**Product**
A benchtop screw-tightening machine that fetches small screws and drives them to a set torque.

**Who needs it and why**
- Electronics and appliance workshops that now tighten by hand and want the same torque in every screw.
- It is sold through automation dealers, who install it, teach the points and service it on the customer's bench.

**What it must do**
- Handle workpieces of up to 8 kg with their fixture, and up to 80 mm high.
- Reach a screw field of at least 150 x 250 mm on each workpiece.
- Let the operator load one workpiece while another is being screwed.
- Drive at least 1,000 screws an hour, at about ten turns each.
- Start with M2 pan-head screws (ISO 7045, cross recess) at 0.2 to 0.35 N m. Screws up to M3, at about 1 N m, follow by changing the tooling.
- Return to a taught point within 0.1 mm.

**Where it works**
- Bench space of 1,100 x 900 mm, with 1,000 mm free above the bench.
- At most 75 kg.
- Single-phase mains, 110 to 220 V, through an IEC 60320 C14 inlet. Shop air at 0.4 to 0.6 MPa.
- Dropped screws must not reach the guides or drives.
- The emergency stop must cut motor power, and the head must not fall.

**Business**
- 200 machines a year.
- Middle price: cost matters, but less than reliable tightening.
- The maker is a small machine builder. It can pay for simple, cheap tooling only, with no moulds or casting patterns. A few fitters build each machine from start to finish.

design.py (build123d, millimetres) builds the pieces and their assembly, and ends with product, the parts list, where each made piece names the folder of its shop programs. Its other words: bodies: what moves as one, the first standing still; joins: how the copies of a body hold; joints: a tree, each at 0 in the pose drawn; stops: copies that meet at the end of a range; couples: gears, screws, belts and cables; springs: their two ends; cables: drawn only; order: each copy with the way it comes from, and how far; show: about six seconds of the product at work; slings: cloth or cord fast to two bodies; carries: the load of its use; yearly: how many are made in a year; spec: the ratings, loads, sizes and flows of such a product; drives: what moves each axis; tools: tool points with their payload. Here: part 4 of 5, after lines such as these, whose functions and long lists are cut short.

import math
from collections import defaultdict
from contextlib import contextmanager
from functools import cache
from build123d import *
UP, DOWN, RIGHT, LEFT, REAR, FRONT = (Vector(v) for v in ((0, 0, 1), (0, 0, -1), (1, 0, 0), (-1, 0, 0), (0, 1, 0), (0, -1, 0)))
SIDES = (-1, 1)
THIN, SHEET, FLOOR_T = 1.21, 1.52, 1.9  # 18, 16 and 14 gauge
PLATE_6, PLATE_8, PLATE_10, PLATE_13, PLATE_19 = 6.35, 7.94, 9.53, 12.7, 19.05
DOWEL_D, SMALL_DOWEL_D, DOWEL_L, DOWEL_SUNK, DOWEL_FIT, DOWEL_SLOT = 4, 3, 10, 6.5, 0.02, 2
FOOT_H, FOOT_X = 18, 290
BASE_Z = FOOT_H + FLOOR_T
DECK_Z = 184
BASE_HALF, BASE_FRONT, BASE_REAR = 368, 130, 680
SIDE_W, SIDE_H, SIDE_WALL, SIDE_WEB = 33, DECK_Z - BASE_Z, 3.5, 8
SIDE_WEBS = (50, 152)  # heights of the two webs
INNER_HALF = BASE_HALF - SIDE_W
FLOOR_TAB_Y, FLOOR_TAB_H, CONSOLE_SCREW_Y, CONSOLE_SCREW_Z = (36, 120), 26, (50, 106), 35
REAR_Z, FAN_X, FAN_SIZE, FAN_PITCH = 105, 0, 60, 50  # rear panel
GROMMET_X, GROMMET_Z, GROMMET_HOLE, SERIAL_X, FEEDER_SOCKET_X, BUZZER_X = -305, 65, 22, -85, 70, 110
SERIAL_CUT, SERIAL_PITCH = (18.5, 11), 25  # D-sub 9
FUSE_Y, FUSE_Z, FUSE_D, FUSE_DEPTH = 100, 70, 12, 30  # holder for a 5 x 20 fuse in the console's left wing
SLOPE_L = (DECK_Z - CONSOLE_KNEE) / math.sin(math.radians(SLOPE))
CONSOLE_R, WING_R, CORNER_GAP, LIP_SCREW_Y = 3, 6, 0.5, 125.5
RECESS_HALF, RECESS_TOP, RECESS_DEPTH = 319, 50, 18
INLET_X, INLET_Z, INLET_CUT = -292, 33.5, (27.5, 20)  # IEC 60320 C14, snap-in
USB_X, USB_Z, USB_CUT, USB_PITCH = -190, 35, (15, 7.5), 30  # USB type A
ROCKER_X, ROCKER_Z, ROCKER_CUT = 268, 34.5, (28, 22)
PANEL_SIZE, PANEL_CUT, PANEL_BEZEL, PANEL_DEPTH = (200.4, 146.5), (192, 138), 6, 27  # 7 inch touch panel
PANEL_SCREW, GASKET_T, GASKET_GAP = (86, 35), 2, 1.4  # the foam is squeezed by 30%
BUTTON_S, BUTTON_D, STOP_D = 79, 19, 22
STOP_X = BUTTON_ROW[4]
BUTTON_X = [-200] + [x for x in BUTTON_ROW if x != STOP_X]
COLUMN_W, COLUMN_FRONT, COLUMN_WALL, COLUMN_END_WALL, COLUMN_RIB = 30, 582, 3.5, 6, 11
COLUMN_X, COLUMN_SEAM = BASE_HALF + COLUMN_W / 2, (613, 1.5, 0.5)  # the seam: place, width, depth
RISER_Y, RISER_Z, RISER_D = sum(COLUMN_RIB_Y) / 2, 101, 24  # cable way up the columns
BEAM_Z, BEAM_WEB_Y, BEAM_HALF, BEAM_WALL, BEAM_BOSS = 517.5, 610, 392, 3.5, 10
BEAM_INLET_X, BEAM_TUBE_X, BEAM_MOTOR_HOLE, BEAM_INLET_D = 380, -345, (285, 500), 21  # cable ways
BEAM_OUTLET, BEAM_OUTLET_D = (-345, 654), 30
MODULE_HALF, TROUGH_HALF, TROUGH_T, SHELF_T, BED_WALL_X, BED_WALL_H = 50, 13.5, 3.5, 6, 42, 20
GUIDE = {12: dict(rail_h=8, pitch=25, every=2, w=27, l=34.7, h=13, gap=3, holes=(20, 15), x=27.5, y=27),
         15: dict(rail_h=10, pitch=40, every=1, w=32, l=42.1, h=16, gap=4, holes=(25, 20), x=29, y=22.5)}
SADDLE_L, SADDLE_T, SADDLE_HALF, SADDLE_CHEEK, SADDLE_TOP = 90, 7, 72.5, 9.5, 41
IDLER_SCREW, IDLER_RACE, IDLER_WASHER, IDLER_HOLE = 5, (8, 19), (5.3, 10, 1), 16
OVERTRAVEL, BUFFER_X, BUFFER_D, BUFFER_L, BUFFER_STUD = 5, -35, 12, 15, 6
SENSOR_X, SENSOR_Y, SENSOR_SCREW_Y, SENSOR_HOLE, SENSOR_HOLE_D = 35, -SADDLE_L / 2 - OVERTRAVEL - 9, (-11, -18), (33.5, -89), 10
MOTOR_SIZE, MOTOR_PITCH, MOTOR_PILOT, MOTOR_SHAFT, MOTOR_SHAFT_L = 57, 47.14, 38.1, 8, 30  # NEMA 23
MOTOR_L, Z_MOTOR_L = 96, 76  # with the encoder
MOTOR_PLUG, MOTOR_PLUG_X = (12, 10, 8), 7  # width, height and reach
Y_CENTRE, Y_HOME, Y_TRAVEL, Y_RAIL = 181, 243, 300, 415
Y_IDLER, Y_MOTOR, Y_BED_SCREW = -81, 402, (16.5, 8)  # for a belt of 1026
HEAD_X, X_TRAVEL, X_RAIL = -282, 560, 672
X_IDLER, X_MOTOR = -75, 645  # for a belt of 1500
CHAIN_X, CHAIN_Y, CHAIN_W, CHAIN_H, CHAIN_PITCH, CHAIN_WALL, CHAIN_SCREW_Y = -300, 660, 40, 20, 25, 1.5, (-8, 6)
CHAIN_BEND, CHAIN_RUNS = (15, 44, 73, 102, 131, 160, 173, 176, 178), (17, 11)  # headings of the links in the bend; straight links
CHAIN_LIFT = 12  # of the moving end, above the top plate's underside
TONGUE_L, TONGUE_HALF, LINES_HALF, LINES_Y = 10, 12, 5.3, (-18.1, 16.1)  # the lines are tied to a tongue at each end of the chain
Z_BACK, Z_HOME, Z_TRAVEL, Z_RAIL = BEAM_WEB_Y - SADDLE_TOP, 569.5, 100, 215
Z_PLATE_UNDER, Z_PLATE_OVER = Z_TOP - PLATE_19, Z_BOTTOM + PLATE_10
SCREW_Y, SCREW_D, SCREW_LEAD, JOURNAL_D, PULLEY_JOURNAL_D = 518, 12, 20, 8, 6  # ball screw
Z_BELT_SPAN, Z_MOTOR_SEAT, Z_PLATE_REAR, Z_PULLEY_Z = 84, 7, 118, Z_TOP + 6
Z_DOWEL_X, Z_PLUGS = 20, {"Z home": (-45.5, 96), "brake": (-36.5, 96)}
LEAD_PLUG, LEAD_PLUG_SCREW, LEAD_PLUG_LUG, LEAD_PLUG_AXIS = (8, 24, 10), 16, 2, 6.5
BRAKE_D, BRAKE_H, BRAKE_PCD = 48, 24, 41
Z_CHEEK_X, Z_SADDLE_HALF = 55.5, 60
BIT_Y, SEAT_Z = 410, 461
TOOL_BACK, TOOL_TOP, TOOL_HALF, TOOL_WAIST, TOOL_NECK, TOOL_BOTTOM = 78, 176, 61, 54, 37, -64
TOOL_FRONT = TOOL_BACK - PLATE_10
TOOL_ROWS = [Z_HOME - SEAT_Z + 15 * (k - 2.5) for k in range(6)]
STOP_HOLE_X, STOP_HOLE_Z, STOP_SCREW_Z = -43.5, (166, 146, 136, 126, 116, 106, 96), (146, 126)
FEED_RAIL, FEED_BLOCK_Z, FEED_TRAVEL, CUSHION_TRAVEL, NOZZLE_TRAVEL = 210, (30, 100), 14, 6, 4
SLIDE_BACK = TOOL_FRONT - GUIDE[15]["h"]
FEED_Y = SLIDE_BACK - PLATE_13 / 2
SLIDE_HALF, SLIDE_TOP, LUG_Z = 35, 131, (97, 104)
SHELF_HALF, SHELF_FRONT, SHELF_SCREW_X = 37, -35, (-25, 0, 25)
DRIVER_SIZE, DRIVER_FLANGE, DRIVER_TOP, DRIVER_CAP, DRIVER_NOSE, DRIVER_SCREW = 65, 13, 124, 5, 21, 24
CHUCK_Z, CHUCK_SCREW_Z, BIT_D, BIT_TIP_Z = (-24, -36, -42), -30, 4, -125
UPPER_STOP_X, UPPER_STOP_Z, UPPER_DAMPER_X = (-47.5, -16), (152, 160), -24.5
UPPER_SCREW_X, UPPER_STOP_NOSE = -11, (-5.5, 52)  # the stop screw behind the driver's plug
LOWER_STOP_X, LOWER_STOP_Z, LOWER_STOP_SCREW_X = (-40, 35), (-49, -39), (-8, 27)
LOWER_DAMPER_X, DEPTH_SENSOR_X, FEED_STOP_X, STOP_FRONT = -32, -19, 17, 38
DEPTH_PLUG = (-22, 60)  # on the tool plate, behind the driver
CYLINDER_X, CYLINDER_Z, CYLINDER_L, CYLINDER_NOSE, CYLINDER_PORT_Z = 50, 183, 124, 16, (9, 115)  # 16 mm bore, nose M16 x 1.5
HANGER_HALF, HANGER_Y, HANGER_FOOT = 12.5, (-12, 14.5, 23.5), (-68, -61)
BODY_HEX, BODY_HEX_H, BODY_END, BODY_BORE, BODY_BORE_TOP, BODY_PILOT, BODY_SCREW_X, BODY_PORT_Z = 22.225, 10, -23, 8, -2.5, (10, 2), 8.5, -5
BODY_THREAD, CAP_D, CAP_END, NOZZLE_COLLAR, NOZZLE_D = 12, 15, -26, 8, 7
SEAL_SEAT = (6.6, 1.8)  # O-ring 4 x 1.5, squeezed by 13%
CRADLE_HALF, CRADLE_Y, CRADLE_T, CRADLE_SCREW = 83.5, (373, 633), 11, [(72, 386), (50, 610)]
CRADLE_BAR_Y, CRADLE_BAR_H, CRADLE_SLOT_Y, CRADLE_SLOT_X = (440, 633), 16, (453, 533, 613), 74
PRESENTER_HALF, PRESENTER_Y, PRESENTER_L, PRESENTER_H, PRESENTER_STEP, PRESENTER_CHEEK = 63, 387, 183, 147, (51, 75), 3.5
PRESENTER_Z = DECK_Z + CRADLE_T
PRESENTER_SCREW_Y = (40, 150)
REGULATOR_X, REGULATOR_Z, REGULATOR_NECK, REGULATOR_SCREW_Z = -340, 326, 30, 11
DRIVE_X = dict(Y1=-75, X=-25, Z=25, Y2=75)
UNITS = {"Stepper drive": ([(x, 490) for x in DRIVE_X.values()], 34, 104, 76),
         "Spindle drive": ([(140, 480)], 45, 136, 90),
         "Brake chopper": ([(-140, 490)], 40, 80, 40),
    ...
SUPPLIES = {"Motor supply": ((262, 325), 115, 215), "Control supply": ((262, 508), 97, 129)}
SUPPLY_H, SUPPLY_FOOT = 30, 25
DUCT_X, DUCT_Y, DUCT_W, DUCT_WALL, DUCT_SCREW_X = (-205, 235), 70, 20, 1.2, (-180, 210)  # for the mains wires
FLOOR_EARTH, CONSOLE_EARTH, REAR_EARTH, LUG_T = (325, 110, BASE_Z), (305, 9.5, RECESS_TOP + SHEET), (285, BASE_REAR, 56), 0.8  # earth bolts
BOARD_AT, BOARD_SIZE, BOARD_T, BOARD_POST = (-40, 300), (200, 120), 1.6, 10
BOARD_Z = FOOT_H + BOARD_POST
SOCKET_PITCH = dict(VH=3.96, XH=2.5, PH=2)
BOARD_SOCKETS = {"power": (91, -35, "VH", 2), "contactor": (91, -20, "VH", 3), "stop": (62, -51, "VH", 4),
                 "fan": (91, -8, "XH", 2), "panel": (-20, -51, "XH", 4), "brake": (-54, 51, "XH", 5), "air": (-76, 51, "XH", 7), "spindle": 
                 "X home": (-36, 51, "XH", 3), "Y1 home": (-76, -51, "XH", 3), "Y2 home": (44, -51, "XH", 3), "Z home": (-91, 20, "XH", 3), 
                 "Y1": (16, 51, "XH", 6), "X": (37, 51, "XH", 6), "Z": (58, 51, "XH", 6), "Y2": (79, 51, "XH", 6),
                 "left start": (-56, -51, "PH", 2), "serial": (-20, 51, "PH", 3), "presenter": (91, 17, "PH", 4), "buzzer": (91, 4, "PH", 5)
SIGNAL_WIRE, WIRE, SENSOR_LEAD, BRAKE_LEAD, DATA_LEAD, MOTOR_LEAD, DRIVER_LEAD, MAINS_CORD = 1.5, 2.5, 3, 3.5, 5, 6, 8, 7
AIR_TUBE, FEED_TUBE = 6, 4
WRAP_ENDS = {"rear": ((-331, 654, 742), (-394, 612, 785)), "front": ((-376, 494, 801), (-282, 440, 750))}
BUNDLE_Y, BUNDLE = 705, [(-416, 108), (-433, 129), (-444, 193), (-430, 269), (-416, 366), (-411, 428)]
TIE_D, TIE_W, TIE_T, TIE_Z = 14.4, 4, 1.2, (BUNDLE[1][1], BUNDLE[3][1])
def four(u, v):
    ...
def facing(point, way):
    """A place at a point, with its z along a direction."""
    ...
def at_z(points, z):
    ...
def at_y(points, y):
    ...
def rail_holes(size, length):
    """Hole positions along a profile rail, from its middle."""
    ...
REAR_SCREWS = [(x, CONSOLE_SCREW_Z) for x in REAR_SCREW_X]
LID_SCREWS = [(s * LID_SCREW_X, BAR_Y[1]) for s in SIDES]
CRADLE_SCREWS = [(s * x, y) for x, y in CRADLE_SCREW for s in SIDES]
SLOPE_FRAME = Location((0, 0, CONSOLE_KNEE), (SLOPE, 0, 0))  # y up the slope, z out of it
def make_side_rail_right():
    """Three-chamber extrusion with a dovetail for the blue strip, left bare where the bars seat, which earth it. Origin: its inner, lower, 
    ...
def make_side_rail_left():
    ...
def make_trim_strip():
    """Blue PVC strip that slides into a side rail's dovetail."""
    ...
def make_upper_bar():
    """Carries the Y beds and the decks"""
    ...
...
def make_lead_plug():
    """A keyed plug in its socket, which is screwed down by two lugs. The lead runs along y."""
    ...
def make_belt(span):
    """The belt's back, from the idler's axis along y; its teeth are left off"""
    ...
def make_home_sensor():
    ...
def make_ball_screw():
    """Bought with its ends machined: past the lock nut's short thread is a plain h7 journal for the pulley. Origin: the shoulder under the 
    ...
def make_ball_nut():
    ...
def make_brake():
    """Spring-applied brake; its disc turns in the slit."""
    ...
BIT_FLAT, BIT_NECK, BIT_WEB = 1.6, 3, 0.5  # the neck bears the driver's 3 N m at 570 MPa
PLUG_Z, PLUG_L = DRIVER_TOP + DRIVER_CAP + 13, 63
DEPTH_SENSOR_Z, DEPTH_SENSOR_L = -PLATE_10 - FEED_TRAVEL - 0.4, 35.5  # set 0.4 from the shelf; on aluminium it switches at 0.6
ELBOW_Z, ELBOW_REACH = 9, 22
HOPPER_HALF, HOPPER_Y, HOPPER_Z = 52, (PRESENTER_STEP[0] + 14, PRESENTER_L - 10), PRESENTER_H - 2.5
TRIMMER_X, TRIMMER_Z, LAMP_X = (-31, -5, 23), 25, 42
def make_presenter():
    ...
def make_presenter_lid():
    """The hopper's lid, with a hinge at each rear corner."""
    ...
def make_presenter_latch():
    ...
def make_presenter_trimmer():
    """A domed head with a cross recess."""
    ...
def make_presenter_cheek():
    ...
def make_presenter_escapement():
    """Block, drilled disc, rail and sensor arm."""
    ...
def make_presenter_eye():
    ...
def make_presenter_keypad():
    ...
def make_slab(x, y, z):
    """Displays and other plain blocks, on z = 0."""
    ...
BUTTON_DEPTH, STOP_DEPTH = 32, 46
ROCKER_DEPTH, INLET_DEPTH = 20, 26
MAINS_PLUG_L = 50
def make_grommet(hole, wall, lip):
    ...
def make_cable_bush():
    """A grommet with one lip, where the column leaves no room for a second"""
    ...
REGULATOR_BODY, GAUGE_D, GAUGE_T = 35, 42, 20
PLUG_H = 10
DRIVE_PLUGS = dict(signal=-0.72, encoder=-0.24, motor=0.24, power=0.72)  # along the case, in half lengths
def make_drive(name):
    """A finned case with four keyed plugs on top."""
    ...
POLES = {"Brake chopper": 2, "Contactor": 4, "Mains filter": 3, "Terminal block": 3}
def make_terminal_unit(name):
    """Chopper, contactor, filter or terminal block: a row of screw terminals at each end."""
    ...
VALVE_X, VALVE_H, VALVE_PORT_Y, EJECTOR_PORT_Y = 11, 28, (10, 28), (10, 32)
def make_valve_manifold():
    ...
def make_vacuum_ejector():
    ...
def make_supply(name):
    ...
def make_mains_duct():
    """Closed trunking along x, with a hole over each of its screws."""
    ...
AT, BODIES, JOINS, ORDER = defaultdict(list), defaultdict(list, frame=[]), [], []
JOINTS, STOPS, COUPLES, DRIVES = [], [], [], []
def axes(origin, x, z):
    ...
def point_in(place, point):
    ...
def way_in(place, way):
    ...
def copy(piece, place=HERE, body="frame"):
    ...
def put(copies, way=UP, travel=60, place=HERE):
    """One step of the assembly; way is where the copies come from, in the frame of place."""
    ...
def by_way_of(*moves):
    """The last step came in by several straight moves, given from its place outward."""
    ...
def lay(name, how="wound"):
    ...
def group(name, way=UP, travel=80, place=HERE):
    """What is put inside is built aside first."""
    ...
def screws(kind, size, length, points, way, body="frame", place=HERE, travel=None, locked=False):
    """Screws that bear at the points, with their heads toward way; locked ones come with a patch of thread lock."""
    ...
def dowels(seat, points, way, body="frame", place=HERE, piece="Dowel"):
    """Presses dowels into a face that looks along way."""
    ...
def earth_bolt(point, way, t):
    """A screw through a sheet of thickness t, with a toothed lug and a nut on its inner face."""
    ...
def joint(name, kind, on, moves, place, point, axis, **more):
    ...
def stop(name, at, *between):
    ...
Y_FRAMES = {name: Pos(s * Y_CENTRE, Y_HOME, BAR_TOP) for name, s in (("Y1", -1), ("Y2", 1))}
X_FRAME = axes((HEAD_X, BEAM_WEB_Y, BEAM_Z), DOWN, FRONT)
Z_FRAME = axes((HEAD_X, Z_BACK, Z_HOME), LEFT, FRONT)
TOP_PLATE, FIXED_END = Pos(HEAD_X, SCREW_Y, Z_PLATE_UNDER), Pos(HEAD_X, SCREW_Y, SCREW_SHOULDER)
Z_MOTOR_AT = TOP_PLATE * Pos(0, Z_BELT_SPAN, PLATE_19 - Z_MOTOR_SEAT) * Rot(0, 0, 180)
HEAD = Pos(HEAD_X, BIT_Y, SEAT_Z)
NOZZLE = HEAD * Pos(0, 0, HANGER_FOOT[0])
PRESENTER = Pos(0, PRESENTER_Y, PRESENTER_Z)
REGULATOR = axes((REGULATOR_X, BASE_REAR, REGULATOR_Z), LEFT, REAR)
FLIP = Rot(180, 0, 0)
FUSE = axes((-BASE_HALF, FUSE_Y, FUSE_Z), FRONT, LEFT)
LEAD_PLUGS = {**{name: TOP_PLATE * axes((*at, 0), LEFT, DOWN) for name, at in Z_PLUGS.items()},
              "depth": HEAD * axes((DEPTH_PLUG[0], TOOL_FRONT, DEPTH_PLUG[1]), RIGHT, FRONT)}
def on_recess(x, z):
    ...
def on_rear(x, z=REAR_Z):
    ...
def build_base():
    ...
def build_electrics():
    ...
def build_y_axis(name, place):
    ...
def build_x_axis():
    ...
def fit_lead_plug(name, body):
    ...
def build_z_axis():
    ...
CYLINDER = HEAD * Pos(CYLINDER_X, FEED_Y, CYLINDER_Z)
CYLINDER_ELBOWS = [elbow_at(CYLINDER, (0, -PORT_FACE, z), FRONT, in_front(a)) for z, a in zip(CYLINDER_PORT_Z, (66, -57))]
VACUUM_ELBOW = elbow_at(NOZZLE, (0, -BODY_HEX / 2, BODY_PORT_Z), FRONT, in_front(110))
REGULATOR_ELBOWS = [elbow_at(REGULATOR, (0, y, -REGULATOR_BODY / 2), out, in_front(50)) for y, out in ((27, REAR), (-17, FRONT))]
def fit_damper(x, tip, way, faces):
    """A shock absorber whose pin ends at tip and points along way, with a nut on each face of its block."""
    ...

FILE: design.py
def build_head():
    base, rod, slide = "Z slide", "feed rod", "driver slide"
    guide = HEAD * axes((0, TOOL_FRONT, 0), RIGHT, FRONT)
    with group("tool plate", FRONT):
        put(copy("Tool plate", HEAD, base))
        put(copy("Lower stop", HEAD, base), FRONT, 30)
        screws("Cap", 4, 12, at_y(LOWER_STOP_SCREWS, TOOL_BACK - 4.5), REAR, base, HEAD)
        fit_lead_plug("depth", base)
        put(copy(f"Rail 15x{FEED_RAIL}", guide * Pos(0, FEED_RAIL_Z, 0), base), FRONT, 30)
        screws("Cap", 3, 10, [(0, FEED_RAIL_Z + z, GUIDE[15]["rail_h"] - 4.5) for z in rail_holes(15, FEED_RAIL)], UP, base, guide)
        for z in FEED_BLOCK_Z:
            put(copy("Block 15", guide * Pos(0, z, 0), slide), UP, TOOL_TOP + 25 - z)
        put(copy("Upper stop", HEAD, base), FRONT, 30)
        screws("Cap", 3, 16, [(STOP_HOLE_X, TOOL_FRONT - UPPER_STOP_LEG, z) for z in STOP_SCREW_Z], FRONT, base, HEAD)
        upper_screw = screws("Pan", 4, 30, [(UPPER_SCREW_X, FEED_Y, SLIDE_TOP + 30)], UP, base, HEAD)
        put(copy("Brass nut M4", HEAD * Pos(UPPER_SCREW_X, FEED_Y, UPPER_STOP_Z[0]) * FLIP, base), DOWN, 25)
        lowest = -PLATE_10 - FEED_TRAVEL
        fit_damper(UPPER_DAMPER_X, SLIDE_TOP, DOWN, UPPER_STOP_Z)
        fit_damper(LOWER_DAMPER_X, lowest, UP, LOWER_STOP_Z)
        under, over = (HEAD * axes((DEPTH_SENSOR_X, FEED_Y, z), REAR, out) for z, out in zip(LOWER_STOP_Z, (DOWN, UP)))
        with group("depth sensor", DOWN, 30):
            put(copy("Depth sensor", HEAD * Pos(DEPTH_SENSOR_X, FEED_Y, DEPTH_SENSOR_Z), base))
            put(copy("Sensor nut", under, base), UP, 30)
        put(copy("Sensor nut", over, base), UP, 20)
        lower_screw = screws("Pan", 4, 30, [(FEED_STOP_X, FEED_Y, lowest - 30)], DOWN, base, HEAD)
        put(copy("Brass nut M4", HEAD * Pos(FEED_STOP_X, FEED_Y, LOWER_STOP_Z[1]), base), UP, 20)
    screws("Cap", 4, 12, [(s * Z_CHEEK_X, TOOL_FRONT + 4.5, TOOL_ROWS[k]) for s in SIDES for k in (1, 5)], FRONT, base, HEAD)
    with group("driver slide", FRONT):
        with group("nozzle"):
            body = put(copy("Nozzle body", NOZZLE, slide))
            put(copy("Bit seal", NOZZLE * Pos(0, 0, BODY_PILOT[1] - SEAL_SEAT[1] / 2), slide), UP, 10)
            put(copy("Nozzle spring", NOZZLE * Pos(0, 0, BODY_END + NOZZLE_COLLAR), slide), DOWN, 25)
            nozzle = put(copy("Nozzle", NOZZLE, "nozzle"), DOWN, 25)
            cap = put(copy("Nozzle cap", NOZZLE, slide), DOWN, 55)
            put(copy("Nozzle hanger", HEAD, slide), UP, 20)
            screws("Cap", 3, 12, at_z(BODY_SCREWS, HANGER_FOOT[1]), UP, slide, HEAD)
            put(copy("Vacuum elbow", VACUUM_ELBOW, slide), FRONT, 15)
        with group("shelf", UP, 20):
            shelf = put(copy("Shelf", HEAD, slide))
            dowels(shelf, at_z(HANGER_DOWELS, 2 * DOWEL_SUNK - DOWEL_L - PLATE_10), UP, slide, HEAD)  # pressed through, until they stand out below
        screws("Cap", 4, 12, at_z(HANGER_SCREWS, -4.5), UP, slide, HEAD)
        plate = put(copy("Driver plate", HEAD, slide), UP, 20)
        screws("Cap", 4, 12, [(x, FEED_Y, 4.5 - PLATE_10) for x in SHELF_SCREW_X], DOWN, slide, HEAD)
    screws("Cap", 3, 10, at_y(FEED_BLOCK_SCREWS, SLIDE_BACK - SADDLE_T), FRONT, slide, HEAD)
    with group("driver", UP, 140):
        case, *_, spindle = put([*[copy(f"Driver {part}", HEAD, slide) for part in ("case", "cap", "flange", "nose")],
                                 copy("Driver socket", HEAD * Pos(0, 0, DRIVER_TOP + DRIVER_CAP), slide), copy("Driver spindle", HEAD, "spindle")])
        put(copy("Bit", HEAD, "spindle"), DOWN, 25)
        screws("Set", 4, 5, [(BIT_FLAT + 5, 0, CHUCK_SCREW_Z)], RIGHT, "spindle", HEAD)
    screws("Cap", 4, 12, at_z(four(DRIVER_SCREW, DRIVER_SCREW), 4.5 - PLATE_10), DOWN, slide, HEAD, 130)
    put(copy("Driver plug", HEAD * Pos(0, 0, PLUG_Z), slide), UP, 20)
    lug = HEAD * Pos(CYLINDER_X, FEED_Y, LUG_Z[1])
    with group("cylinder", UP, 40):
        put(copy("Cylinder bracket", HEAD, base))
        cylinder = put([copy("Cylinder", CYLINDER, base), copy("Cylinder rod", CYLINDER, rod)], UP, 70)
        put(copy("Cylinder nut", CYLINDER * Pos(0, 0, -PLATE_10) * FLIP, base), DOWN, 55)
        put(copy("Cylinder nut", CYLINDER * Pos(0, 0, CYLINDER_L), base), UP, 100)
        screws("Cap", 3, 6, [(CYLINDER_X + CYLINDER_NOSE / 2 + 6, FEED_Y, CYLINDER_LOCK_Z)], RIGHT, base, HEAD, locked=True)
        put(copy("Jam nut M6", lug * Pos(0, 0, PUSH_ROD_TOP), rod), DOWN, 15)
        push_rod = put(copy("Push rod", lug, rod), DOWN, 15)
        put(copy("Cushion spring", lug, rod), DOWN, 45)
    screws("Cap", 4, 16, at_z(CYLINDER_SCREWS, CYLINDER_Z), UP, base, HEAD)
    lock_nut = put(copy("Lock nut M5", lug * Pos(0, 0, PUSH_ROD_NUT_Z) * FLIP, rod), DOWN, 15)
    for place in CYLINDER_ELBOWS:
        put([copy("Speed controller", place, base), copy("Speed controller screw", place, base)], FRONT, 15)
    joint("feed", "slide", base, rod, CYLINDER, (0, 0, 0), DOWN, range=[0, FEED_TRAVEL])  # of the cylinder's 50, as its stops are set
    joint("cushion", "slide", rod, slide, lug, (0, 0, 0), UP, range=[0, CUSHION_TRAVEL], after={"feed": FEED_TRAVEL})
    joint("spindle", "hinge", slide, "spindle", HEAD, (0, 0, CHUCK_Z[0]), DOWN)
    joint("nozzle", "slide", slide, "nozzle", NOZZLE, (0, 0, BODY_END), UP, range=[0, NOZZLE_TRAVEL])
    stop("feed", 0, plate, upper_screw)
    stop("feed", FEED_TRAVEL, shelf, lower_screw)
    stop("cushion", 0, plate, lock_nut)
    stop("cushion", CUSHION_TRAVEL, plate, push_rod)
    stop("nozzle", 0, nozzle, cap)
    stop("nozzle", NOZZLE_TRAVEL, nozzle, body)
    # 16 mm bore less the 6 mm rod, at 0.4 and 0.6 MPa
    DRIVES.append({"joint": "feed", "by": cylinder, "rated": 69, "peak": 103, "speed": 300})
    # 100 W servo, 0.32 N m and three times that at peak, through 3.5 : 1; the drive holds it to the torque that is set for each screw
    DRIVES.append({"joint": "spindle", "by": [case, spindle], "rated": 1, "peak": 3, "speed": 6000})

def build_presenter():
    """Last of all the lid closes the base, over the finished wiring, and the presenter goes onto it."""
    step_y, step_z = PRESENTER_STEP
    keypad = PRESENTER * Pos(29.5, step_y + 1, step_z + 47.5)
    put(copy("Centre deck", Pos(0, 0, DECK_Z)), REAR, BASE_REAR)
    screws("Cap", 4, 12, at_z(LID_SCREWS, DECK_Z - 4.5), UP)
    by_way_of(UP * 80, REAR * 150)
    screws("Button", 3, 6, [(0, LIP_SCREW_Y, DECK_Z)], UP)
    with group("presenter", UP, 30):
        put(copy("Cradle", Pos(0, 0, DECK_Z)))
        put([copy("Presenter", PRESENTER), copy("Presenter escapement", PRESENTER), copy("Presenter keypad", keypad),
             copy("Presenter display", keypad * Pos(0, -0.6, 2)), copy("Presenter lid", PRESENTER), copy("Presenter latch", PRESENTER * Pos(0, HOPPER_Y[1] - 21, PRESENTER_H)),
             *[copy("Presenter trimmer", PRESENTER * facing((x, 4, TRIMMER_Z), FRONT)) for x in TRIMMER_X],
             *[copy("Presenter cheek", PRESENTER * Pos(s * (PRESENTER_HALF - PRESENTER_CHEEK / 2), 0, 0)) for s in SIDES],
             *[copy("Presenter eye", PRESENTER * Pos(s * 26.5, 9, step_z + 2)) for s in SIDES]])
        screws("Cap", 4, 12, [(0, PRESENTER_Y + y, DECK_Z + 4.5) for y in PRESENTER_SCREW_Y], DOWN)
        put([copy("Cradle bar", Pos(s * (CRADLE_HALF + PRESENTER_HALF) / 2, 0, PRESENTER_Z)) for s in SIDES], UP, 30)
        screws("Cap", 4, 16, [(s * CRADLE_SLOT_X, y, PRESENTER_Z + CRADLE_BAR_H - 7) for s in SIDES for y in CRADLE_SLOT_Y], UP)
    screws("Cap", 4, 12, at_z(CRADLE_SCREWS, PRESENTER_Z - 5.5), UP)
    by_way_of(UP * 80, REAR * 350)


def panel_nut(piece, place):
    put(copy(piece, place * Pos(0, 0, -SHEET) * FLIP), DOWN, 55, place)


PANEL = SLOPE_FRAME * Pos(0, SLOPE_L / 2, 0)


def build_console():
    with group("console", FRONT, 170):
        console = put(copy("Console"))
        recess = put(copy("Socket panel"), REAR, 30)
        JOINS.append([recess, console, "weld"])  # TIG stitches from inside, before the powder coat
        earth_bolt(CONSOLE_EARTH, UP, SHEET)
        put(copy("Panel gasket", PANEL), UP, 15, PANEL)
        JOINS.append([*put([copy("Touch screen", PANEL * Pos(0, 0, PANEL_BEZEL - 3)), copy("Touch panel", PANEL)], UP, 40, PANEL), "glue"])  # as sold
        put([copy("Panel clamp", PANEL * Rot(0, 0, turn) * Pos(PANEL_SCREW[0], 0, -PANEL_DEPTH)) for turn in (0, 180)], DOWN, 30, PANEL)
        screws("Button", 4, 8, at_z(four(*PANEL_SCREW), -PANEL_DEPTH - SHEET), DOWN, place=PANEL)
        for place in (SLOPE_FRAME * Pos(x, BUTTON_S, 0) for x in BUTTON_X):
            put(copy("Push button", place), UP, 40, place)
            panel_nut("Button nut", place)
        place = SLOPE_FRAME * Pos(STOP_X, BUTTON_S, 0)
        put([copy("Emergency stop", place), copy("Emergency stop mushroom", place)], UP, 55, place)
        panel_nut("Panel nut M22", place)
        inlet = put(copy("Mains inlet", on_recess(INLET_X, INLET_Z)), FRONT, 50)
        switch, _ = put([copy("Mains switch", on_recess(ROCKER_X, ROCKER_Z)), copy("Mains switch rocker", on_recess(ROCKER_X, ROCKER_Z))], FRONT, 45)
        JOINS.extend([[inlet, recess, "snap"], [switch, recess, "snap"]])
        put(copy("Fuse holder", FUSE), LEFT, 40)
        panel_nut("Panel nut M12", FUSE)
        put(copy("USB socket", on_recess(USB_X, USB_Z)), REAR, 15)
        screws("Pan", 3, 6, [(USB_X + s * USB_PITCH / 2, RECESS_DEPTH, USB_Z) for s in SIDES], FRONT)
    for s in SIDES:
        screws("Button", 4, 6, [(s * BASE_HALF, y, CONSOLE_SCREW_Z) for y in CONSOLE_SCREW_Y], RIGHT * s, locked=True)
    JOINS.append([put(copy("Mains plug", on_recess(INLET_X, INLET_Z)), FRONT, 40), inlet, "press"])  # held by its sprung contacts


def build_rear():
    face = BASE_REAR + SHEET
    with group("rear panel", REAR, 50):
        put(copy("Rear panel", Pos(0, BASE_REAR, 0)))
        earth_bolt(REAR_EARTH, FRONT, SHEET)
        put([copy("Fan", on_rear(FAN_X) * Pos(0, 0, -SHEET)), copy("Serial socket", on_rear(SERIAL_X))], FRONT, 30)
        screws("Button", 4, 10, [(FAN_X + u, face, REAR_Z + v) for u, v in four(FAN_PITCH / 2, FAN_PITCH / 2)], REAR)
        screws("Pan", 3, 6, [(SERIAL_X + s * SERIAL_PITCH / 2, face, REAR_Z) for s in SIDES], REAR)
        put([copy("Feeder socket", on_rear(FEEDER_SOCKET_X)), copy("Buzzer", on_rear(BUZZER_X)), copy("Grommet", on_rear(GROMMET_X, GROMMET_Z))], REAR, 40)
        panel_nut("Panel nut M16", on_rear(FEEDER_SOCKET_X))
        panel_nut("Panel nut M22", on_rear(BUZZER_X))
    screws("Button", 4, 8, [(s * (INNER_HALF + SIDE_W / 2), face, z) for s in SIDES for z in SIDE_WEBS] + at_y(REAR_SCREWS, face), REAR)
    with group("regulator", REAR, 70):
        put(copy("Regulator bracket", Pos(REGULATOR_X, BASE_REAR, REGULATOR_Z)))
        gauge = axes((REGULATOR_X, BASE_REAR - REGULATOR_BODY, REGULATOR_Z), RIGHT, FRONT)
        put([copy("Regulator", REGULATOR), copy("Gauge", gauge), copy("Gauge dial", gauge * Pos(0, 0, GAUGE_T - 3))], FRONT, 45)
        put(copy("Regulator nut", REGULATOR * Pos(0, 0, FLOOR_T)), REAR, 45)
        for place in REGULATOR_ELBOWS:
            put(copy("Air elbow", place), UP, 15, place)
    screws("Button", 4, 8, [(-COLUMN_X, BASE_REAR + FLOOR_T, REGULATOR_Z + s * REGULATOR_SCREW_Z) for s in SIDES], REAR)


def build_chain():
    put(copy("Drag chain", Pos(0, CHAIN_Y, 0)), REAR, 60)
    screws("Button", 3, 6, [(CHAIN_X + CHAIN_PITCH / 2, CHAIN_Y + y, BEAM_Z + MODULE_HALF + CHAIN_WALL) for y in CHAIN_SCREW_Y], UP)
    screws("Button", 3, 6, at_z(CHAIN_END_SCREWS, CHAIN_LIFT + CHAIN_WALL), UP, "X carriage", TOP_PLATE)


build_base()
build_electrics()
for axis_name, axis_frame in Y_FRAMES.items():
    build_y_axis(axis_name, axis_frame)
build_x_axis()
build_z_axis()
build_head()
build_chain()
build_console()
build_rear()
build_presenter()


# ---------------------------------------------------------------- cables and tubes
# A way is a list of nodes: body, point, direction.

CABLES = []
BROWN, BLUE, EARTH, RED, DARK, GREY, GREEN, CLEAR_TUBE = ("#6b3e1e plastic", "#2a55b0 plastic", "#9cc020 plastic", "#c02020 plastic",
                                                          "black rubber", "grey plastic", "#2f8a3c plastic", "clear")
BEND_RATIO = 3.3


def bent(d, *corners, body="frame"):
    """Straight runs through corners, each rounded to suit a cable of diameter d."""
    points = [Vector(p) for p in corners]
    runs = [(b - a).normalized() for a, b in zip(points, points[1:])]
    nodes = [(body, points[0], runs[0])]
    for p, a, b in zip(points[1:], runs, runs[1:]):
        reach = BEND_RATIO * d * math.tan(math.radians(a.get_angle(b)) / 2)
        nodes += [(body, p - a * reach, a), (body, p + b * reach, b)] if reach > 1 else [(body, p, (a + b).normalized())]
    return nodes + [(body, points[-1], runs[-1])]


def draped(*points, body="frame"):
    """A free curve through all points but the first and last, which only lead it in and out."""
    p = [Vector(q) for q in points]
    return [(body, b, ((b - a).normalized() + (c - b).normalized()).normalized()) for a, b, c in zip(p, p[1:], p[2:])]


def beside(way, side, lane):
    """One lane of a bundle; lane[0] lies along side at the bundle's start."""
    nodes, last = [], way[0][2]
    side = (side - last * side.dot(last)).normalized()
    for body, p, run in way:
        side, last = side - (last + run) * (run.dot(side) / (1 + last.dot(run))), run
        nodes.append((body, p + side * lane[0] + run.cross(side) * lane[1], run))
    return nodes


def cable(d, finish, *ways):
    CABLES.append({"d": d, "finish": finish, "through": [[body, [round(v, 2) for v in p], [round(v, 3) for v in run]] for way in ways for body, p, run in way]})


def lead(d, finish, *corners):
    cable(d, finish, bent(d, *corners))


def rise(point, z):
    """Up out of a terminal or plug, to a height."""
    return [point, (*tuple(point)[:2], z)]


def drop(point, z):
    return rise(point, z)[::-1]


def out_of(place, point, way, length):
    """Out of a point on a placed part, straight for a length."""
    return [point_in(place, Vector(point) + way * reach) for reach in (0, length)]


def terminal(name, pole, end):
    [(x, y)], w, l, h = UNITS[name]
    return x + w * ((pole + 0.5) / POLES[name] - 0.5), y + end * (l / 2 - 7), BASE_Z + h - 8


def supply_terminal(name, k):
    (x, y), _, l = SUPPLIES[name]
    return x + 9.5 * k, y - l / 2 + 8, BASE_Z + SUPPLY_H - 12


def drive_plug(axis, plug, shift=0):
    spots, _, l, h = UNITS["Spindle drive" if axis == "spindle" else "Stepper drive"]
    return DRIVE_X.get(axis, spots[0][0]), spots[0][1] + DRIVE_PLUGS[plug] * l / 2 + shift, BASE_Z + h + PLUG_H


def socket(name, dx=0, dy=0):
    x, y, *_ = BOARD_SOCKETS[name]
    return BOARD_AT[0] + x + dx, BOARD_AT[1] + y + dy, BOARD_Z + BOARD_T


def pin(name, number):
    """A pin of one of the board's sockets; they count to the right at the rear, to the left in front, and rearward at the sides."""
    x, y, series, ways = BOARD_SOCKETS[name]
    offset = SOCKET_PITCH[series] * (number - (ways + 1) / 2)
    return socket(name, dy=offset) if abs(x) > BOARD_SIZE[0] / 2 - 15 else socket(name, math.copysign(1, y) * offset)


def pair(corners, z, name, pins=(1, 2), d=SIGNAL_WIRE):
    """A red and a black wire from a part, across at a height, and down to their pins."""
    for s, colour, number in zip(SIDES, (RED, DARK), pins):
        lead(d, colour, *[Vector(p) + Vector(2.5, 0, 0) * s for p in corners], *drop(pin(name, number), z - s))


def on_unit(name, x, y, z):
    [(cx, cy)], _, _, h = UNITS[name]
    return cx + x, cy + y, BASE_Z + h + z


def wire_mains():
    inlet, switch, tip = on_recess(INLET_X, INLET_Z), on_recess(ROCKER_X, ROCKER_Z), RECESS_DEPTH - MAINS_PLUG_L
    cable(MAINS_CORD, DARK, [("frame", Vector(INLET_X, RECESS_DEPTH, INLET_Z), FRONT), ("frame", Vector(INLET_X, tip, INLET_Z), FRONT)],
          draped((INLET_X, tip, INLET_Z), (-305, -56, 31), (-332, -66, 26), (-360, -70, 18), (-381, -88, 6), (-386, -120, 3.5), (-386, -150, 3.5)))
    live, neutral = (out_of(inlet, (7 * s, -4, -INLET_DEPTH), DOWN, 22) for s in SIDES)
    fuse_in, fuse_out = (out_of(FUSE, (-3 * s, 0, -FUSE_DEPTH), DOWN, 24) for s in SIDES)
    lead(WIRE, BROWN, *live, (fuse_in[1][0], live[1][1], FUSE_Z), *fuse_in[::-1])
    lead(WIRE, BROWN, *fuse_out, *drop(terminal("Mains filter", 0, 1), FUSE_Z))
    lead(WIRE, BLUE, *neutral, (*neutral[1][:2], 62), *drop(terminal("Mains filter", 2, 1), 62))
    for k, (s, colour) in enumerate(zip(SIDES, (BROWN, BLUE))):
        (x, _, z), y = (into := point_in(switch, (-5 * s, -5, -ROCKER_DEPTH))), DUCT_Y - 2 * s
        lead(WIRE, colour, *rise(terminal("Mains filter", 2 * k, -1), 58 - 4 * k), (DUCT_X[0] - 25, y, 58 - 4 * k), (DUCT_X[0] - 15, y, z), (x, y, z), into)
        onward = out_of(switch, (5 * s, 5, -ROCKER_DEPTH), DOWN, 14)
        lead(WIRE, colour, *onward, (*onward[1][:2], 60), *drop(terminal("Terminal block", k, -1), 60))
    lug, console, rear = Vector(FLOOR_EARTH) + UP * WIRE / 2, Vector(CONSOLE_EARTH) + UP * WIRE / 2, Vector(REAR_EARTH) + FRONT * WIRE / 2
    lane = (DUCT_Y - 5, INLET_Z + 2)
    lead(WIRE, EARTH, *out_of(inlet, (0, 4, -INLET_DEPTH), DOWN, 12), (DUCT_X[0] - 10, *lane), (lug.X, *lane), lug + FRONT * 22, lug + FRONT * 4.5)
    lead(WIRE, EARTH, lug + REAR * 4.5, *rise(lug + REAR * 16, 52), *drop(terminal("Terminal block", 2, -1), 52))
    lead(WIRE, EARTH, lug + LEFT * 4.5, (console.X, lug.Y, lug.Z), (console.X, lug.Y - 25, console.Z), console + REAR * 4.5)
    lead(WIRE, EARTH, lug + RIGHT * 4.5, *rise(lug + RIGHT * 17, rear.Z + 6), (lug.X + 3, BASE_FRONT - 5, rear.Z + 6), (lug.X + 3, rear.Y, rear.Z), rear + RIGHT * 4.5)
    for k, colour in enumerate((BROWN, BLUE, EARTH)):
        for name, z, dy in (("Motor supply", 56, -1.3), ("Control supply", 62, 1.3)):
            lead(WIRE, colour, *rise(Vector(terminal("Terminal block", k, 1)) + REAR * -dy, z), *drop(supply_terminal(name, k - 4), z))


def wire_supplies():
    chain = ["spindle", *reversed(DRIVE_X)]
    for k, (s, colour) in enumerate(zip(SIDES, (RED, DARK))):
        lead(WIRE, colour, *rise(supply_terminal("Motor supply", 1 + 2 * k), 90 + 4 * k), *drop(terminal("Contactor", 3 - k, -1), 90 + 4 * k))
        lead(WIRE, colour, *rise(terminal("Contactor", 3 - k, 1), 136 - 4 * k), (172, 520, 136 - 4 * k), *drop(Vector(drive_plug("spindle", "power", 6 * -s)) + RIGHT * 3, 136 - 4 * k))
        for a, b in zip(chain, chain[1:]):
            z = drive_plug(a, "power")[2] + 11
            lead(WIRE, colour, *rise(Vector(drive_plug(a, "power", 5 * s)) + LEFT * 3, z), *drop(Vector(drive_plug(b, "power", 5 * s)) + RIGHT * 3, z))
        lead(WIRE, colour, *rise(Vector(drive_plug(chain[-1], "power", 5 * s)) + LEFT * 3, z), *drop(terminal("Brake chopper", k, 1), z))
        lead(WIRE, colour, *rise(supply_terminal("Control supply", 1 + 2 * k), 70), (110 + 4 * k, 345, 70), *drop(pin("power", 1 + k), 70))
        lead(WIRE, colour, *rise(pin("contactor", 1 + 2 * k), 88 + 3 * k), *drop(terminal("Contactor", k, -1), 88 + 3 * k))


def wire_controls():
    def behind(x, s, depth=BUTTON_DEPTH, length=22):
        return out_of(SLOPE_FRAME, (x, BUTTON_S + s, -depth), DOWN, length)

    for axis, z in (*[(axis, 125) for axis in DRIVE_X], ("spindle", 140)):
        lead(DATA_LEAD, GREY, *rise(socket(axis), z), *drop(drive_plug(axis, "signal"), z))
    left, *row = BUTTON_X
    pair(behind(left, 0), 83, "left start")
    pair(behind(STOP_X, 4, STOP_DEPTH), 72, "stop", (1, 4), WIRE)
    for k, x in enumerate(row):
        lead(SIGNAL_WIRE, RED, *behind(x, 4, length=22 - 2 * k), *drop(pin("buttons", k + 1), 86 + 3 * k))
    for a, b in zip(row, row[1:]):  # their common wire runs from button to button
        lead(SIGNAL_WIRE, DARK, *behind(a + 1, -4), *behind(b - 1, -4)[::-1])
    lead(SIGNAL_WIRE, DARK, *behind(row[0] - 1, -4), *drop(pin("buttons", len(row) + 1), 80))
    lead(DATA_LEAD, GREY, *out_of(PANEL, (-60, 20, -PANEL_DEPTH), DOWN, 30), *drop(socket("panel"), 80))
    usb = out_of(on_recess(USB_X, USB_Z), (0, 0, -25), DOWN, 12)
    lead(BRAKE_LEAD, DARK, *usb, (*usb[1][:2], 62), (USB_X + 30, 110, 62), *out_of(PANEL, (-72, -10, -PANEL_DEPTH), DOWN, 45)[::-1])
    for name, x, z, depth, via, height in (("serial", SERIAL_X, REAR_Z, 15, -100, 60), ("fan", FAN_X + 20, REAR_Z - 26, SHEET + 25, 53, 66),
                                           ("presenter", FEEDER_SOCKET_X, REAR_Z, 12, 100, 54), ("buzzer", BUZZER_X, REAR_Z, 30, 108, 60)):
        way = *out_of(on_rear(x, z), (0, 0, -depth), DOWN, 25), (via, 570, height), (via, 400, height)
        if name in ("fan", "buzzer"):
            pair([*way, (via + 8, 380, height)], height, name)
        else:
            lead(SENSOR_LEAD, GREY, *way, *drop(socket(name), height))
    lead(BRAKE_LEAD, DARK, *out_of(on_rear(FEEDER_SOCKET_X), (0, 0, 24), UP, 13), (30, BASE_REAR + 25, PRESENTER_Z + 25), *out_of(PRESENTER, (30, PRESENTER_L - 1, 25), REAR, 30)[::-1])
    for s, z, pins in zip(SIDES, (86, 92), ((1, 2), (3, 4))):
        pair(rise(on_unit("Valve manifold", s * VALVE_X, -28, VALVE_H), z), z, "air", pins)
    for k, colour in enumerate((RED, GREY, DARK)):  # the vacuum switch's supply, signal and return
        lead(SIGNAL_WIRE, colour, *rise(on_unit("Vacuum ejector", 2.5 * (k - 1), -30, 18), 97 + 2 * k), *drop(pin("air", 5 + k), 97 + 2 * k))


def sensor_lead(place, shift=0):
    """From a home sensor through the hole in its bed."""
    x, y = SENSOR_HOLE
    return [point_in(place, p) for p in ((SENSOR_X + 4.5, SENSOR_Y - 7, 15), (x + shift, y, 15))]


def motor_lead(place, length, d, reach):
    """Out of a motor's plug, to a reach from its side."""
    return out_of(place, (MOTOR_PLUG_X if d == MOTOR_LEAD else -MOTOR_PLUG_X, -MOTOR_SIZE / 2 - MOTOR_PLUG[2], 10 - length), FRONT, reach - MOTOR_PLUG[2])


MOTOR_LEADS = ((MOTOR_LEAD, DARK, "motor"), (DATA_LEAD, GREY, "encoder"))


def wire_y_axes():
    for (axis, place), z in zip(Y_FRAMES.items(), (127, 150)):
        for d, finish, plug in MOTOR_LEADS:
            lead(d, finish, *rise(drive_plug(axis, plug), z), (point_in(place, (10 if plug == "motor" else 18 * (axis == "Y2") - 10, 0, 0))[0] + (8 if axis == "Y2" else 0), 500, z),
                 *motor_lead(place * Pos(0, Y_MOTOR, 0), MOTOR_L, d, 40)[::-1])
        start, hole = sensor_lead(place)
        lead(SENSOR_LEAD, GREY, start, hole, (*hole[:2], 115), *drop(socket(f"{axis} home"), 115))


def up_the_riser(side, lane, z):
    """Through a side rail and up its column into the beam."""
    u, v = lane
    x, y = side * (BEAM_INLET_X - u), RISER_Y + v
    return [(side * (250 - 3 * v), y, RISER_Z + u), (x + 4 * side, y, RISER_Z + u), (x, y, z)]


def wire_x_axis():
    hole_x, hole_z = BEAM_MOTOR_HOLE
    for (d, finish, plug), v in zip(MOTOR_LEADS, (3.5, -3.5)):
        start, corner = motor_lead(X_FRAME * Pos(0, X_MOTOR, 0), MOTOR_L, d, X_MOTOR + HEAD_X - MOTOR_SIZE / 2 - hole_x - v)
        under = BEAM_Z - MOTOR_SIZE / 2 - 5
        lead(d, finish, *rise(drive_plug("X", plug), 160 + v), (230 - 3 * v, 510 + 3 * v, 160 + v), *up_the_riser(1, (0, v), under),
             (hole_x + v, RISER_Y + v, under), (*corner[:2], hole_z - v + 7), start)
    start, hole = sensor_lead(X_FRAME)
    lead(SENSOR_LEAD, GREY, *rise(socket("X home"), 104), (-245, 400, 104), *up_the_riser(-1, (5.5, 5), hole[2]), Vector(hole) + REAR * 28, hole, start)


# Each line to the head: diameter, finish, its lane in the riser and the beam's outlet, in the drag chain, and in the spiral wrap
HEAD_LINES = {"motor": (MOTOR_LEAD, DARK, (-2, -6), (0, -15), None), "encoder": (DATA_LEAD, GREY, (3.5, -4.7), (0, -9.3), None),
              "brake": (BRAKE_LEAD, GREY, (6.5, 0), (-3.5, -4.7), None), "Z home": (SENSOR_LEAD, GREY, (1.5, -1), (0, -4.7), None),
              "depth": (SENSOR_LEAD, DARK, (-6, -1), (3.3, -4.7), (-2.2, -6)), "driver": (DRIVER_LEAD, GREEN, (-1.5, 5), (0, 1.3), (-4, 0)),
              "vacuum": (AIR_TUBE, CLEAR_TUBE, (0, 13), (0, 8.6), (5, 0)), "feed down": (FEED_TUBE, CLEAR_TUBE, (6, 11.5), (-2.1, 14), (2, 5.3)),
              "feed up": (FEED_TUBE, CLEAR_TUBE, (-6, 11.5), (2.1, 14), (2, -5.3))}
BUNDLE_LANES = {"supply": (4.2, 0), "vacuum": (-4.2, 0), "feed down": (0, 5.2), "feed up": (0, -5.2)}
TUBE_BUNDLE = bent(AIR_TUBE, (GROMMET_X, 600, GROMMET_Z), (GROMMET_X, BASE_REAR + 3, GROMMET_Z)) + draped(
    (GROMMET_X, BUNDLE_Y - 8, GROMMET_Z), (GROMMET_X - 34, BUNDLE_Y + 8, GROMMET_Z + 2), *at_y(BUNDLE, BUNDLE_Y), (BUNDLE[-1][0] + 5, BUNDLE_Y + 4, BEAM_Z))
TIES = [node for node in TUBE_BUNDLE if node[1].Z in TIE_Z]
TUBE_BUNDLE = [(body, p + run * s * TIE_W / 2, run) for body, p, run in TUBE_BUNDLE for s in (SIDES if p.Z in TIE_Z else [0])]


def through_chain(line):
    """From the beam's outlet through the drag chain to its moving end."""
    _, _, (u, v), lane, _ = HEAD_LINES[line]
    lower, pins = CHAIN_RUNS[0], [Vector(x, CHAIN_Y, z) for x, z in CHAIN_PINS]
    links = [("frame", (a + b) / 2, (b - a).normalized()) for a, b in zip(pins, pins[1:])]
    way = beside([links[0], *links[lower - 1:lower + len(CHAIN_BEND) + 1], ("X carriage", pins[-1], LEFT), ("X carriage", pins[-1] + LEFT * TONGUE_L, LEFT)], UP, (lane[0], -lane[1]))
    x, y = BEAM_OUTLET[0] + u, BEAM_OUTLET[1] - 4 + v
    mouth = way[0][1]
    return [(x, y, mouth.Z), mouth + LEFT * (CHAIN_PITCH / 2 + TONGUE_L), mouth], way[1:]


def to_the_carriage(line, *corners):
    """A cable's way from the base to the drag chain's moving end."""
    d, _, lane, _, _ = HEAD_LINES[line]
    outlet, chain = through_chain(line)
    return bent(d, *corners, *up_the_riser(-1, lane, BEAM_Z - 32), (*outlet[0][:2], BEAM_Z + 16), *outlet) + chain


def tube_to_the_carriage(line, port):
    """A tube's way from its valve, outside the left column and through the beam."""
    d, bundle = HEAD_LINES[line][0], beside(TUBE_BUNDLE, RIGHT, BUNDLE_LANES[line])
    outlet, chain = through_chain(line)
    (x, y, _), (_, top, run), z = outlet[0], bundle[-1], BEAM_Z - 2
    return from_valve(d, port, bundle) + bent(d, top, top + run * 40, (x, BUNDLE_Y + 8, z), (x, y, z), *outlet)[1:] + chain


def from_valve(d, port, bundle):
    first = bundle[0][1]
    return bent(d, *rise(port, port[2] + 6.5 * d), first + FRONT * 25, first)[:-1] + bundle


def over_the_hood(line):
    """Through both lengths of spiral wrap."""
    (a, b), (c, e) = ([Vector(p) for p in ends] for ends in WRAP_ENDS.values())
    rear, front = (b - a).normalized(), (e - c).normalized()
    return beside([("X carriage", a, rear), ("X carriage", b, rear), ("Z slide", c, front), ("Z slide", e, front)], UP, HEAD_LINES[line][4])


def into_elbow(place, body, *points):
    mouth, ahead = out_of(place, (ELBOW_REACH, 0, ELBOW_Z), RIGHT, -10)
    nodes = draped(WRAP_ENDS["front"][1], *points, mouth, ahead)[:-1] + [(body, Vector(mouth), Vector(way_in(place, LEFT)))]
    return [(body if p.Z < SEAT_Z + DRIVER_TOP else "Z slide", p, run) for _, p, run in nodes]


def wire_head():
    def line(name, way, *ways):
        cable(*HEAD_LINES[name][:2], way, *ways)

    def on_carriage(name, way, *corners):
        end = way[-1][1]
        line(name, way, bent(HEAD_LINES[name][0], end, (corners[0], end.Y, end.Z), *corners[1:], body="X carriage")[1:])

    for (d, _, plug), z in zip(MOTOR_LEADS, (137, 144)):
        start, corner = motor_lead(Z_MOTOR_AT, Z_MOTOR_L, d, 29)
        on_carriage(plug, to_the_carriage(plug, *rise(drive_plug("Z", plug), z), (-232, 520 - 90 * (plug == "encoder"), z)), corner[0], corner, start)
    # Brake and sensors have a plug at each end of the harness: their own short leads end at the head.
    ways = {name: to_the_carriage(name, *rise(socket(name), 110 + 4 * k), (-236, 400, 110 + 4 * k)) for k, name in enumerate(("brake", "Z home", "depth"))}
    harness, pigtail = ({name: out_of(place, (0, s * LEAD_PLUG[1] / 2, LEAD_PLUG_AXIS), REAR * s, 6) for name, place in LEAD_PLUGS.items()} for s in (1, -1))
    for name in Z_PLUGS:
        x, _, z = harness[name][0]
        on_carriage(name, ways[name], x + 20, (x, CHAIN_Y - 10, z), harness[name][0])
    start, hole = sensor_lead(Z_FRAME, 2)
    x, y, brake = SENSOR_HOLE[0] - 2, SENSOR_HOLE[1], Z_HOME - Z_PLATE_OVER - BRAKE_H / 2
    trough = [(x, y, -8), (x, y, 18), (0, y + 14, 12), (0, y + 45, SHELF_T), (0, brake, SHELF_T), (0, brake, Z_BACK - SCREW_Y - 17)]
    for name, corners in (("Z home", [(hole[0], Z_BACK + 8, hole[2]), hole, start]), ("brake", [point_in(Z_FRAME, p) for p in trough])):
        line(name, bent(HEAD_LINES[name][0], *pigtail[name], *corners, body="X carriage"))
    x, y, tail = DEPTH_PLUG[0], TOOL_FRONT - LEAD_PLUG_AXIS, DEPTH_SENSOR_Z - DEPTH_SENSOR_L
    above = [point_in(HEAD, p) for p in ((4, 20, 250), (0, 24, 215), (-11.5, y, 182), (-11.5, y, 146), (x, y, 128))]
    below = [point_in(HEAD, p) for p in ((x, y + 4, -20), (x, y + 4, tail - 10), (DEPTH_SENSOR_X, FEED_Y, tail - 10), (DEPTH_SENSOR_X, FEED_Y, tail))]
    line("depth", ways["depth"], over_the_hood("depth"), draped(WRAP_ENDS["front"][1], (-262, 436, 728), above[0], body="Z slide"),
         bent(SENSOR_LEAD, *above, harness["depth"][0], body="Z slide")[1:])
    line("depth", bent(SENSOR_LEAD, *pigtail["depth"], *below, body="Z slide"))
    line("driver", to_the_carriage("driver", *rise(drive_plug("spindle", "motor"), 148), (60, 556, 148), (-265, 556, 148)), over_the_hood("driver"),
         draped(WRAP_ENDS["front"][1], (-262, 424, 718), (-277, 413, 690), body="Z slide"), [("driver slide", Vector(point_in(HEAD, (0, 0, z))), DOWN) for z in (PLUG_Z + PLUG_L, PLUG_Z)])
    feed = [on_unit("Valve manifold", -VALVE_X, y, VALVE_H + 8) for y in VALVE_PORT_Y]
    line("feed down", tube_to_the_carriage("feed down", feed[0]), over_the_hood("feed down"), into_elbow(CYLINDER_ELBOWS[1], "Z slide", (-246, 420, 716), (-214, 418, 694), (-196, 428, 706)))
    line("feed up", tube_to_the_carriage("feed up", feed[1]), over_the_hood("feed up"), into_elbow(CYLINDER_ELBOWS[0], "Z slide", (-240, 420, 733), (-214, 430, 708)))
    line("vacuum", tube_to_the_carriage("vacuum", on_unit("Vacuum ejector", 0, EJECTOR_PORT_Y[1], 8)), over_the_hood("vacuum"),
         into_elbow(VACUUM_ELBOW, "driver slide", (-245, 416, 712), (-216, 402, 673), (-200, 388, 617), (-212, 373, 559), (-245, 365, 516), (-282, 364, 462)))


def pipe_air():
    bundle = [node for node in beside(TUBE_BUNDLE, RIGHT, BUNDLE_LANES["supply"]) if node[1].Z < TIE_Z[1] + 2 * TIE_W]
    inlet = on_unit("Valve manifold", UNITS["Valve manifold"][1] / 2 + 10, 25, -UNITS["Valve manifold"][3] / 2)
    mouth, ahead = out_of(REGULATOR_ELBOWS[0], (ELBOW_REACH, 0, ELBOW_Z), RIGHT, -10)
    first = bundle[0][1]
    cable(AIR_TUBE, CLEAR_TUBE, bent(AIR_TUBE, inlet, Vector(inlet) + RIGHT * 21, (inlet[0] + 21, 545, 45), first + FRONT * 20, first)[:-1], bundle,
          draped(bundle[-1][1], (-412, BUNDLE_Y + 8, 330), mouth, ahead)[:-1], [("frame", Vector(mouth), Vector(way_in(REGULATOR_ELBOWS[0], LEFT)))])
    lead(AIR_TUBE, CLEAR_TUBE, *rise(on_unit("Valve manifold", VALVE_X, VALVE_PORT_Y[0], VALVE_H + 8), 101), *drop(on_unit("Vacuum ejector", 0, EJECTOR_PORT_Y[0], 8), 101))


def bind_bundles():
    """Wrap and ties are held by the cables and tubes inside them; each is listed with the nearest body"""
    for (strand, (start, end)), body in zip(WRAP_ENDS.items(), ("X carriage", "Z slide")):
        lay(copy(f"Spiral wrap {strand}", facing(start, Vector(end) - Vector(start)), body))
    for _, p, run in TIES:
        lay(copy("Cable tie", facing(p - run * TIE_W / 2, run)), "tied")
    for (x, z), body in zip(CHAIN_ENDS, ("frame", "X carriage")):
        lay(copy("Chain tie", Pos(x - TONGUE_L / 2, CHAIN_Y, z), body), "tied")


wire_mains()
wire_supplies()
wire_controls()
wire_y_axes()
wire_x_axis()
wire_head()
pipe_air()
bind_bundles()


if __name__ == "__main__":
    assembly = Compound(children=[
        *[place * make_side_rail_left() for place in AT["Side rail left"]],  # Side rail left
        *[place * make_centre_deck() for place in AT["Centre deck"]],  # Centre deck
        *[place * make_upper_bar() for place in AT["Upper bar"]],  # Upper bar
        *[place * make_side_deck() for place in AT["Side deck"]],  # Side deck
        *[place * make_lower_bar() for place in AT["Lower bar"]],  # Lower bar
        *[place * make_side_rail_right() for place in AT["Side rail right"]],  # Side rail right
        *[place * make_column_left() for place in AT["Column left"]],  # Column left
        *[place * make_grommet(RISER_D, SIDE_WALL + COLUMN_WALL, 1) for place in AT["Riser grommet"]],  # Riser grommet
        *[place * make_grommet(RISER_D, SIDE_WALL, 1) for place in AT["Wall grommet"]],  # Wall grommet
        *[place * make_column_right() for place in AT["Column right"]],  # Column right
        *[place * make_trim_strip() for place in AT["Trim strip"]],  # Trim strip
        *[place * make_floor() for place in AT["Floor"]],  # Floor
        *[place * make_clinch_nut(4) for place in AT["Clinch nut M4"]],  # Clinch nut M4
        *[place * make_ring(3, 4.2, BOARD_POST) for place in AT["Board standoff"]],  # Board standoff
        *[place * make_supply("Motor supply") for place in AT["Motor supply"]],  # Motor supply
        *[place * make_supply("Control supply") for place in AT["Control supply"]],  # Control supply
        *[place * make_drive("Stepper drive") for place in AT["Stepper drive"]],  # Stepper drive
        *[place * make_drive("Spindle drive") for place in AT["Spindle drive"]],  # Spindle drive
        *[place * make_terminal_unit("Contactor") for place in AT["Contactor"]],  # Contactor
        *[place * make_terminal_unit("Brake chopper") for place in AT["Brake chopper"]],  # Brake chopper
        *[place * make_terminal_unit("Mains filter") for place in AT["Mains filter"]],  # Mains filter
        *[place * make_terminal_unit("Terminal block") for place in AT["Terminal block"]],  # Terminal block
        *[place * make_valve_manifold() for place in AT["Valve manifold"]],  # Valve manifold
        *[place * make_vacuum_ejector() for place in AT["Vacuum ejector"]],  # Vacuum ejector
        *[place * make_mains_duct() for place in AT["Mains duct"]],  # Mains duct
        *[place * make_ring(4.3, 9, LUG_T) for place in AT["Earth lug"]],  # Earth lug
        *[place * make_nut(4, 7, 3.2) for place in AT["Brass nut M4"]],  # Brass nut M4
        *[place * make_controller_board() for place in AT["Controller board"]],  # Controller board
        *[place * make_turned((40, -FOOT_H, -3), (34, -3, 0), (8, 0, 16)) for place in AT["Foot"]],  # Foot
        *[place * make_y_bed() for place in AT["Y bed"]],  # Y bed
        *[place * make_motor(MOTOR_L) for place in AT["Axis motor"]],  # Axis motor
        *[place * make_motor_shaft() for place in AT["Axis motor shaft"]],  # Axis motor shaft
        *[place * make_pulley(MOTOR_SHAFT) for place in AT["Pulley"]],  # Pulley
        *[place * make_rail(12, Y_RAIL) for place in AT["Rail 12x415"]],  # Rail 12x415
        *[place * make_block(12) for place in AT["Block 12"]],  # Block 12

        *[place * make_stop_block() for place in AT["Stop block"]],  # Stop block
        *[place * make_turned((4, -BUFFER_STUD, 0), (BUFFER_D, 0, BUFFER_L)) for place in AT["Buffer"]],  # Buffer
        *[place * make_grommet(SENSOR_HOLE_D, SHELF_T, 1) for place in AT["Sensor grommet"]],  # Sensor grommet
        *[place * make_home_sensor() for place in AT["Home sensor"]],  # Home sensor
        *[place * make_idler() for place in AT["Idler"]],  # Idler
        *[place * make_ring(IDLER_SCREW + 0.05, *IDLER_RACE) for place in AT["Idler race"]],  # Idler race
        *[place * make_ring(*IDLER_WASHER) for place in AT["Washer M5"]],  # Washer M5
        *[place * make_idler_yoke() for place in AT["Idler yoke"]],  # Idler yoke
        *[place * make_belt(Y_MOTOR - Y_IDLER) for place in AT["Y belt"]],  # Y belt
        *[place * make_belt_block() for place in AT["Belt block"]],  # Belt block
        *[place * make_belt_keeper() for place in AT["Belt keeper"]],  # Belt keeper
        *[place * make_y_saddle() for place in AT["Y saddle"]],  # Y saddle
        *[place * make_home_flag() for place in AT["Home flag"]],  # Home flag
        *[place * make_dowel(DOWEL_D) for place in AT["Dowel"]],  # Dowel
        *[place * make_dowel(SMALL_DOWEL_D) for place in AT["Small dowel"]],  # Small dowel
        *[place * make_y_strip() for place in AT["Y strip"]],  # Y strip
        *[place * make_clinch_nut(3) for place in AT["Clinch nut M3"]],  # Clinch nut M3
        *[place * make_y_end_plate() for place in AT["Y end plate"]],  # Y end plate
        *[place * make_table() for place in AT["Table"]],  # Table
        *[place * make_cradle() for place in AT["Cradle"]],  # Cradle
        *[place * make_presenter() for place in AT["Presenter"]],  # Presenter
        *[place * make_presenter_escapement() for place in AT["Presenter escapement"]],  # Presenter escapement
        *[place * make_presenter_keypad() for place in AT["Presenter keypad"]],  # Presenter keypad
        *[place * make_slab(28, 1.2, 11.5) for place in AT["Presenter display"]],  # Presenter display
        *[place * make_presenter_lid() for place in AT["Presenter lid"]],  # Presenter lid
        *[place * make_presenter_latch() for place in AT["Presenter latch"]],  # Presenter latch
        *[place * make_presenter_trimmer() for place in AT["Presenter trimmer"]],  # Presenter trimmer
        *[place * make_presenter_cheek() for place in AT["Presenter cheek"]],  # Presenter cheek
        *[place * make_presenter_eye() for place in AT["Presenter eye"]],  # Presenter eye
        *[place * make_cradle_bar() for place in AT["Cradle bar"]],  # Cradle bar
        *[place * make_beam() for place in AT["Beam"]],  # Beam
        *[place * make_cable_bush() for place in AT["Cable bush"]],  # Cable bush
        *[place * make_grommet(BEAM_OUTLET_D, BEAM_WALL, 1) for place in AT["Outlet grommet"]],  # Outlet grommet
        *[place * make_rail(15, X_RAIL) for place in AT["Rail 15x672"]],  # Rail 15x672
        *[place * make_block(15) for place in AT["Block 15"]],  # Block 15
        *[place * make_belt(X_MOTOR - X_IDLER) for place in AT["X belt"]],  # X belt
        *[place * make_x_saddle() for place in AT["X saddle"]],  # X saddle
        *[place * make_beam_end_plate() for place in AT["Beam end plate"]],  # Beam end plate
        *[place * make_beam_cover() for place in AT["Beam cover"]],  # Beam cover
        *[place * make_z_bed() for place in AT["Z bed"]],  # Z bed
        *[place * make_rail(12, Z_RAIL) for place in AT["Rail 12x215"]],  # Rail 12x215
        *[place * make_z_saddle() for place in AT["Z saddle"]],  # Z saddle
        *[place * make_nut_holder() for place in AT["Nut holder"]],  # Nut holder
        *[place * make_ball_screw() for place in AT["Ball screw"]],  # Ball screw
        *[place * make_ball_nut() for place in AT["Ball nut"]],  # Ball nut
        *[place * make_z_top_plate() for place in AT["Z top plate"]],  # Z top plate
        *[place * make_lead_plug() for place in AT["Lead plug"]],  # Lead plug
        *[place * make_ring(8, 12.5, 7) for place in AT["Screw bearing inner ring"]],  # Screw bearing inner ring
        *[place * make_ring(12.56, 22, 7) for place in AT["Screw bearing outer ring"]],  # Screw bearing outer ring
        *[place * make_bearing_cap() for place in AT["Bearing cap"]],  # Bearing cap
        *[place * make_chain_bracket() for place in AT["Chain bracket"]],  # Chain bracket
        *[place * make_motor(Z_MOTOR_L) for place in AT["Z motor"]],  # Z motor
        *[place * make_motor_shaft() for place in AT["Z motor shaft"]],  # Z motor shaft
        *[place * make_screw_spacer() for place in AT["Screw spacer"]],  # Screw spacer
        *[place * make_nut(8, 13, 4) for place in AT["Shaft nut M8, thread lock"]],  # Shaft nut M8, thread lock
        *[place * make_pulley(PULLEY_JOURNAL_D) for place in AT["Screw pulley"]],  # Screw pulley
        *[place * make_belt(Z_BELT_SPAN) for place in AT["Z belt"]],  # Z belt
        *[place * make_z_bottom_plate() for place in AT["Z bottom plate"]],  # Z bottom plate
        *[place * make_brake() for place in AT["Z brake"]],  # Z brake
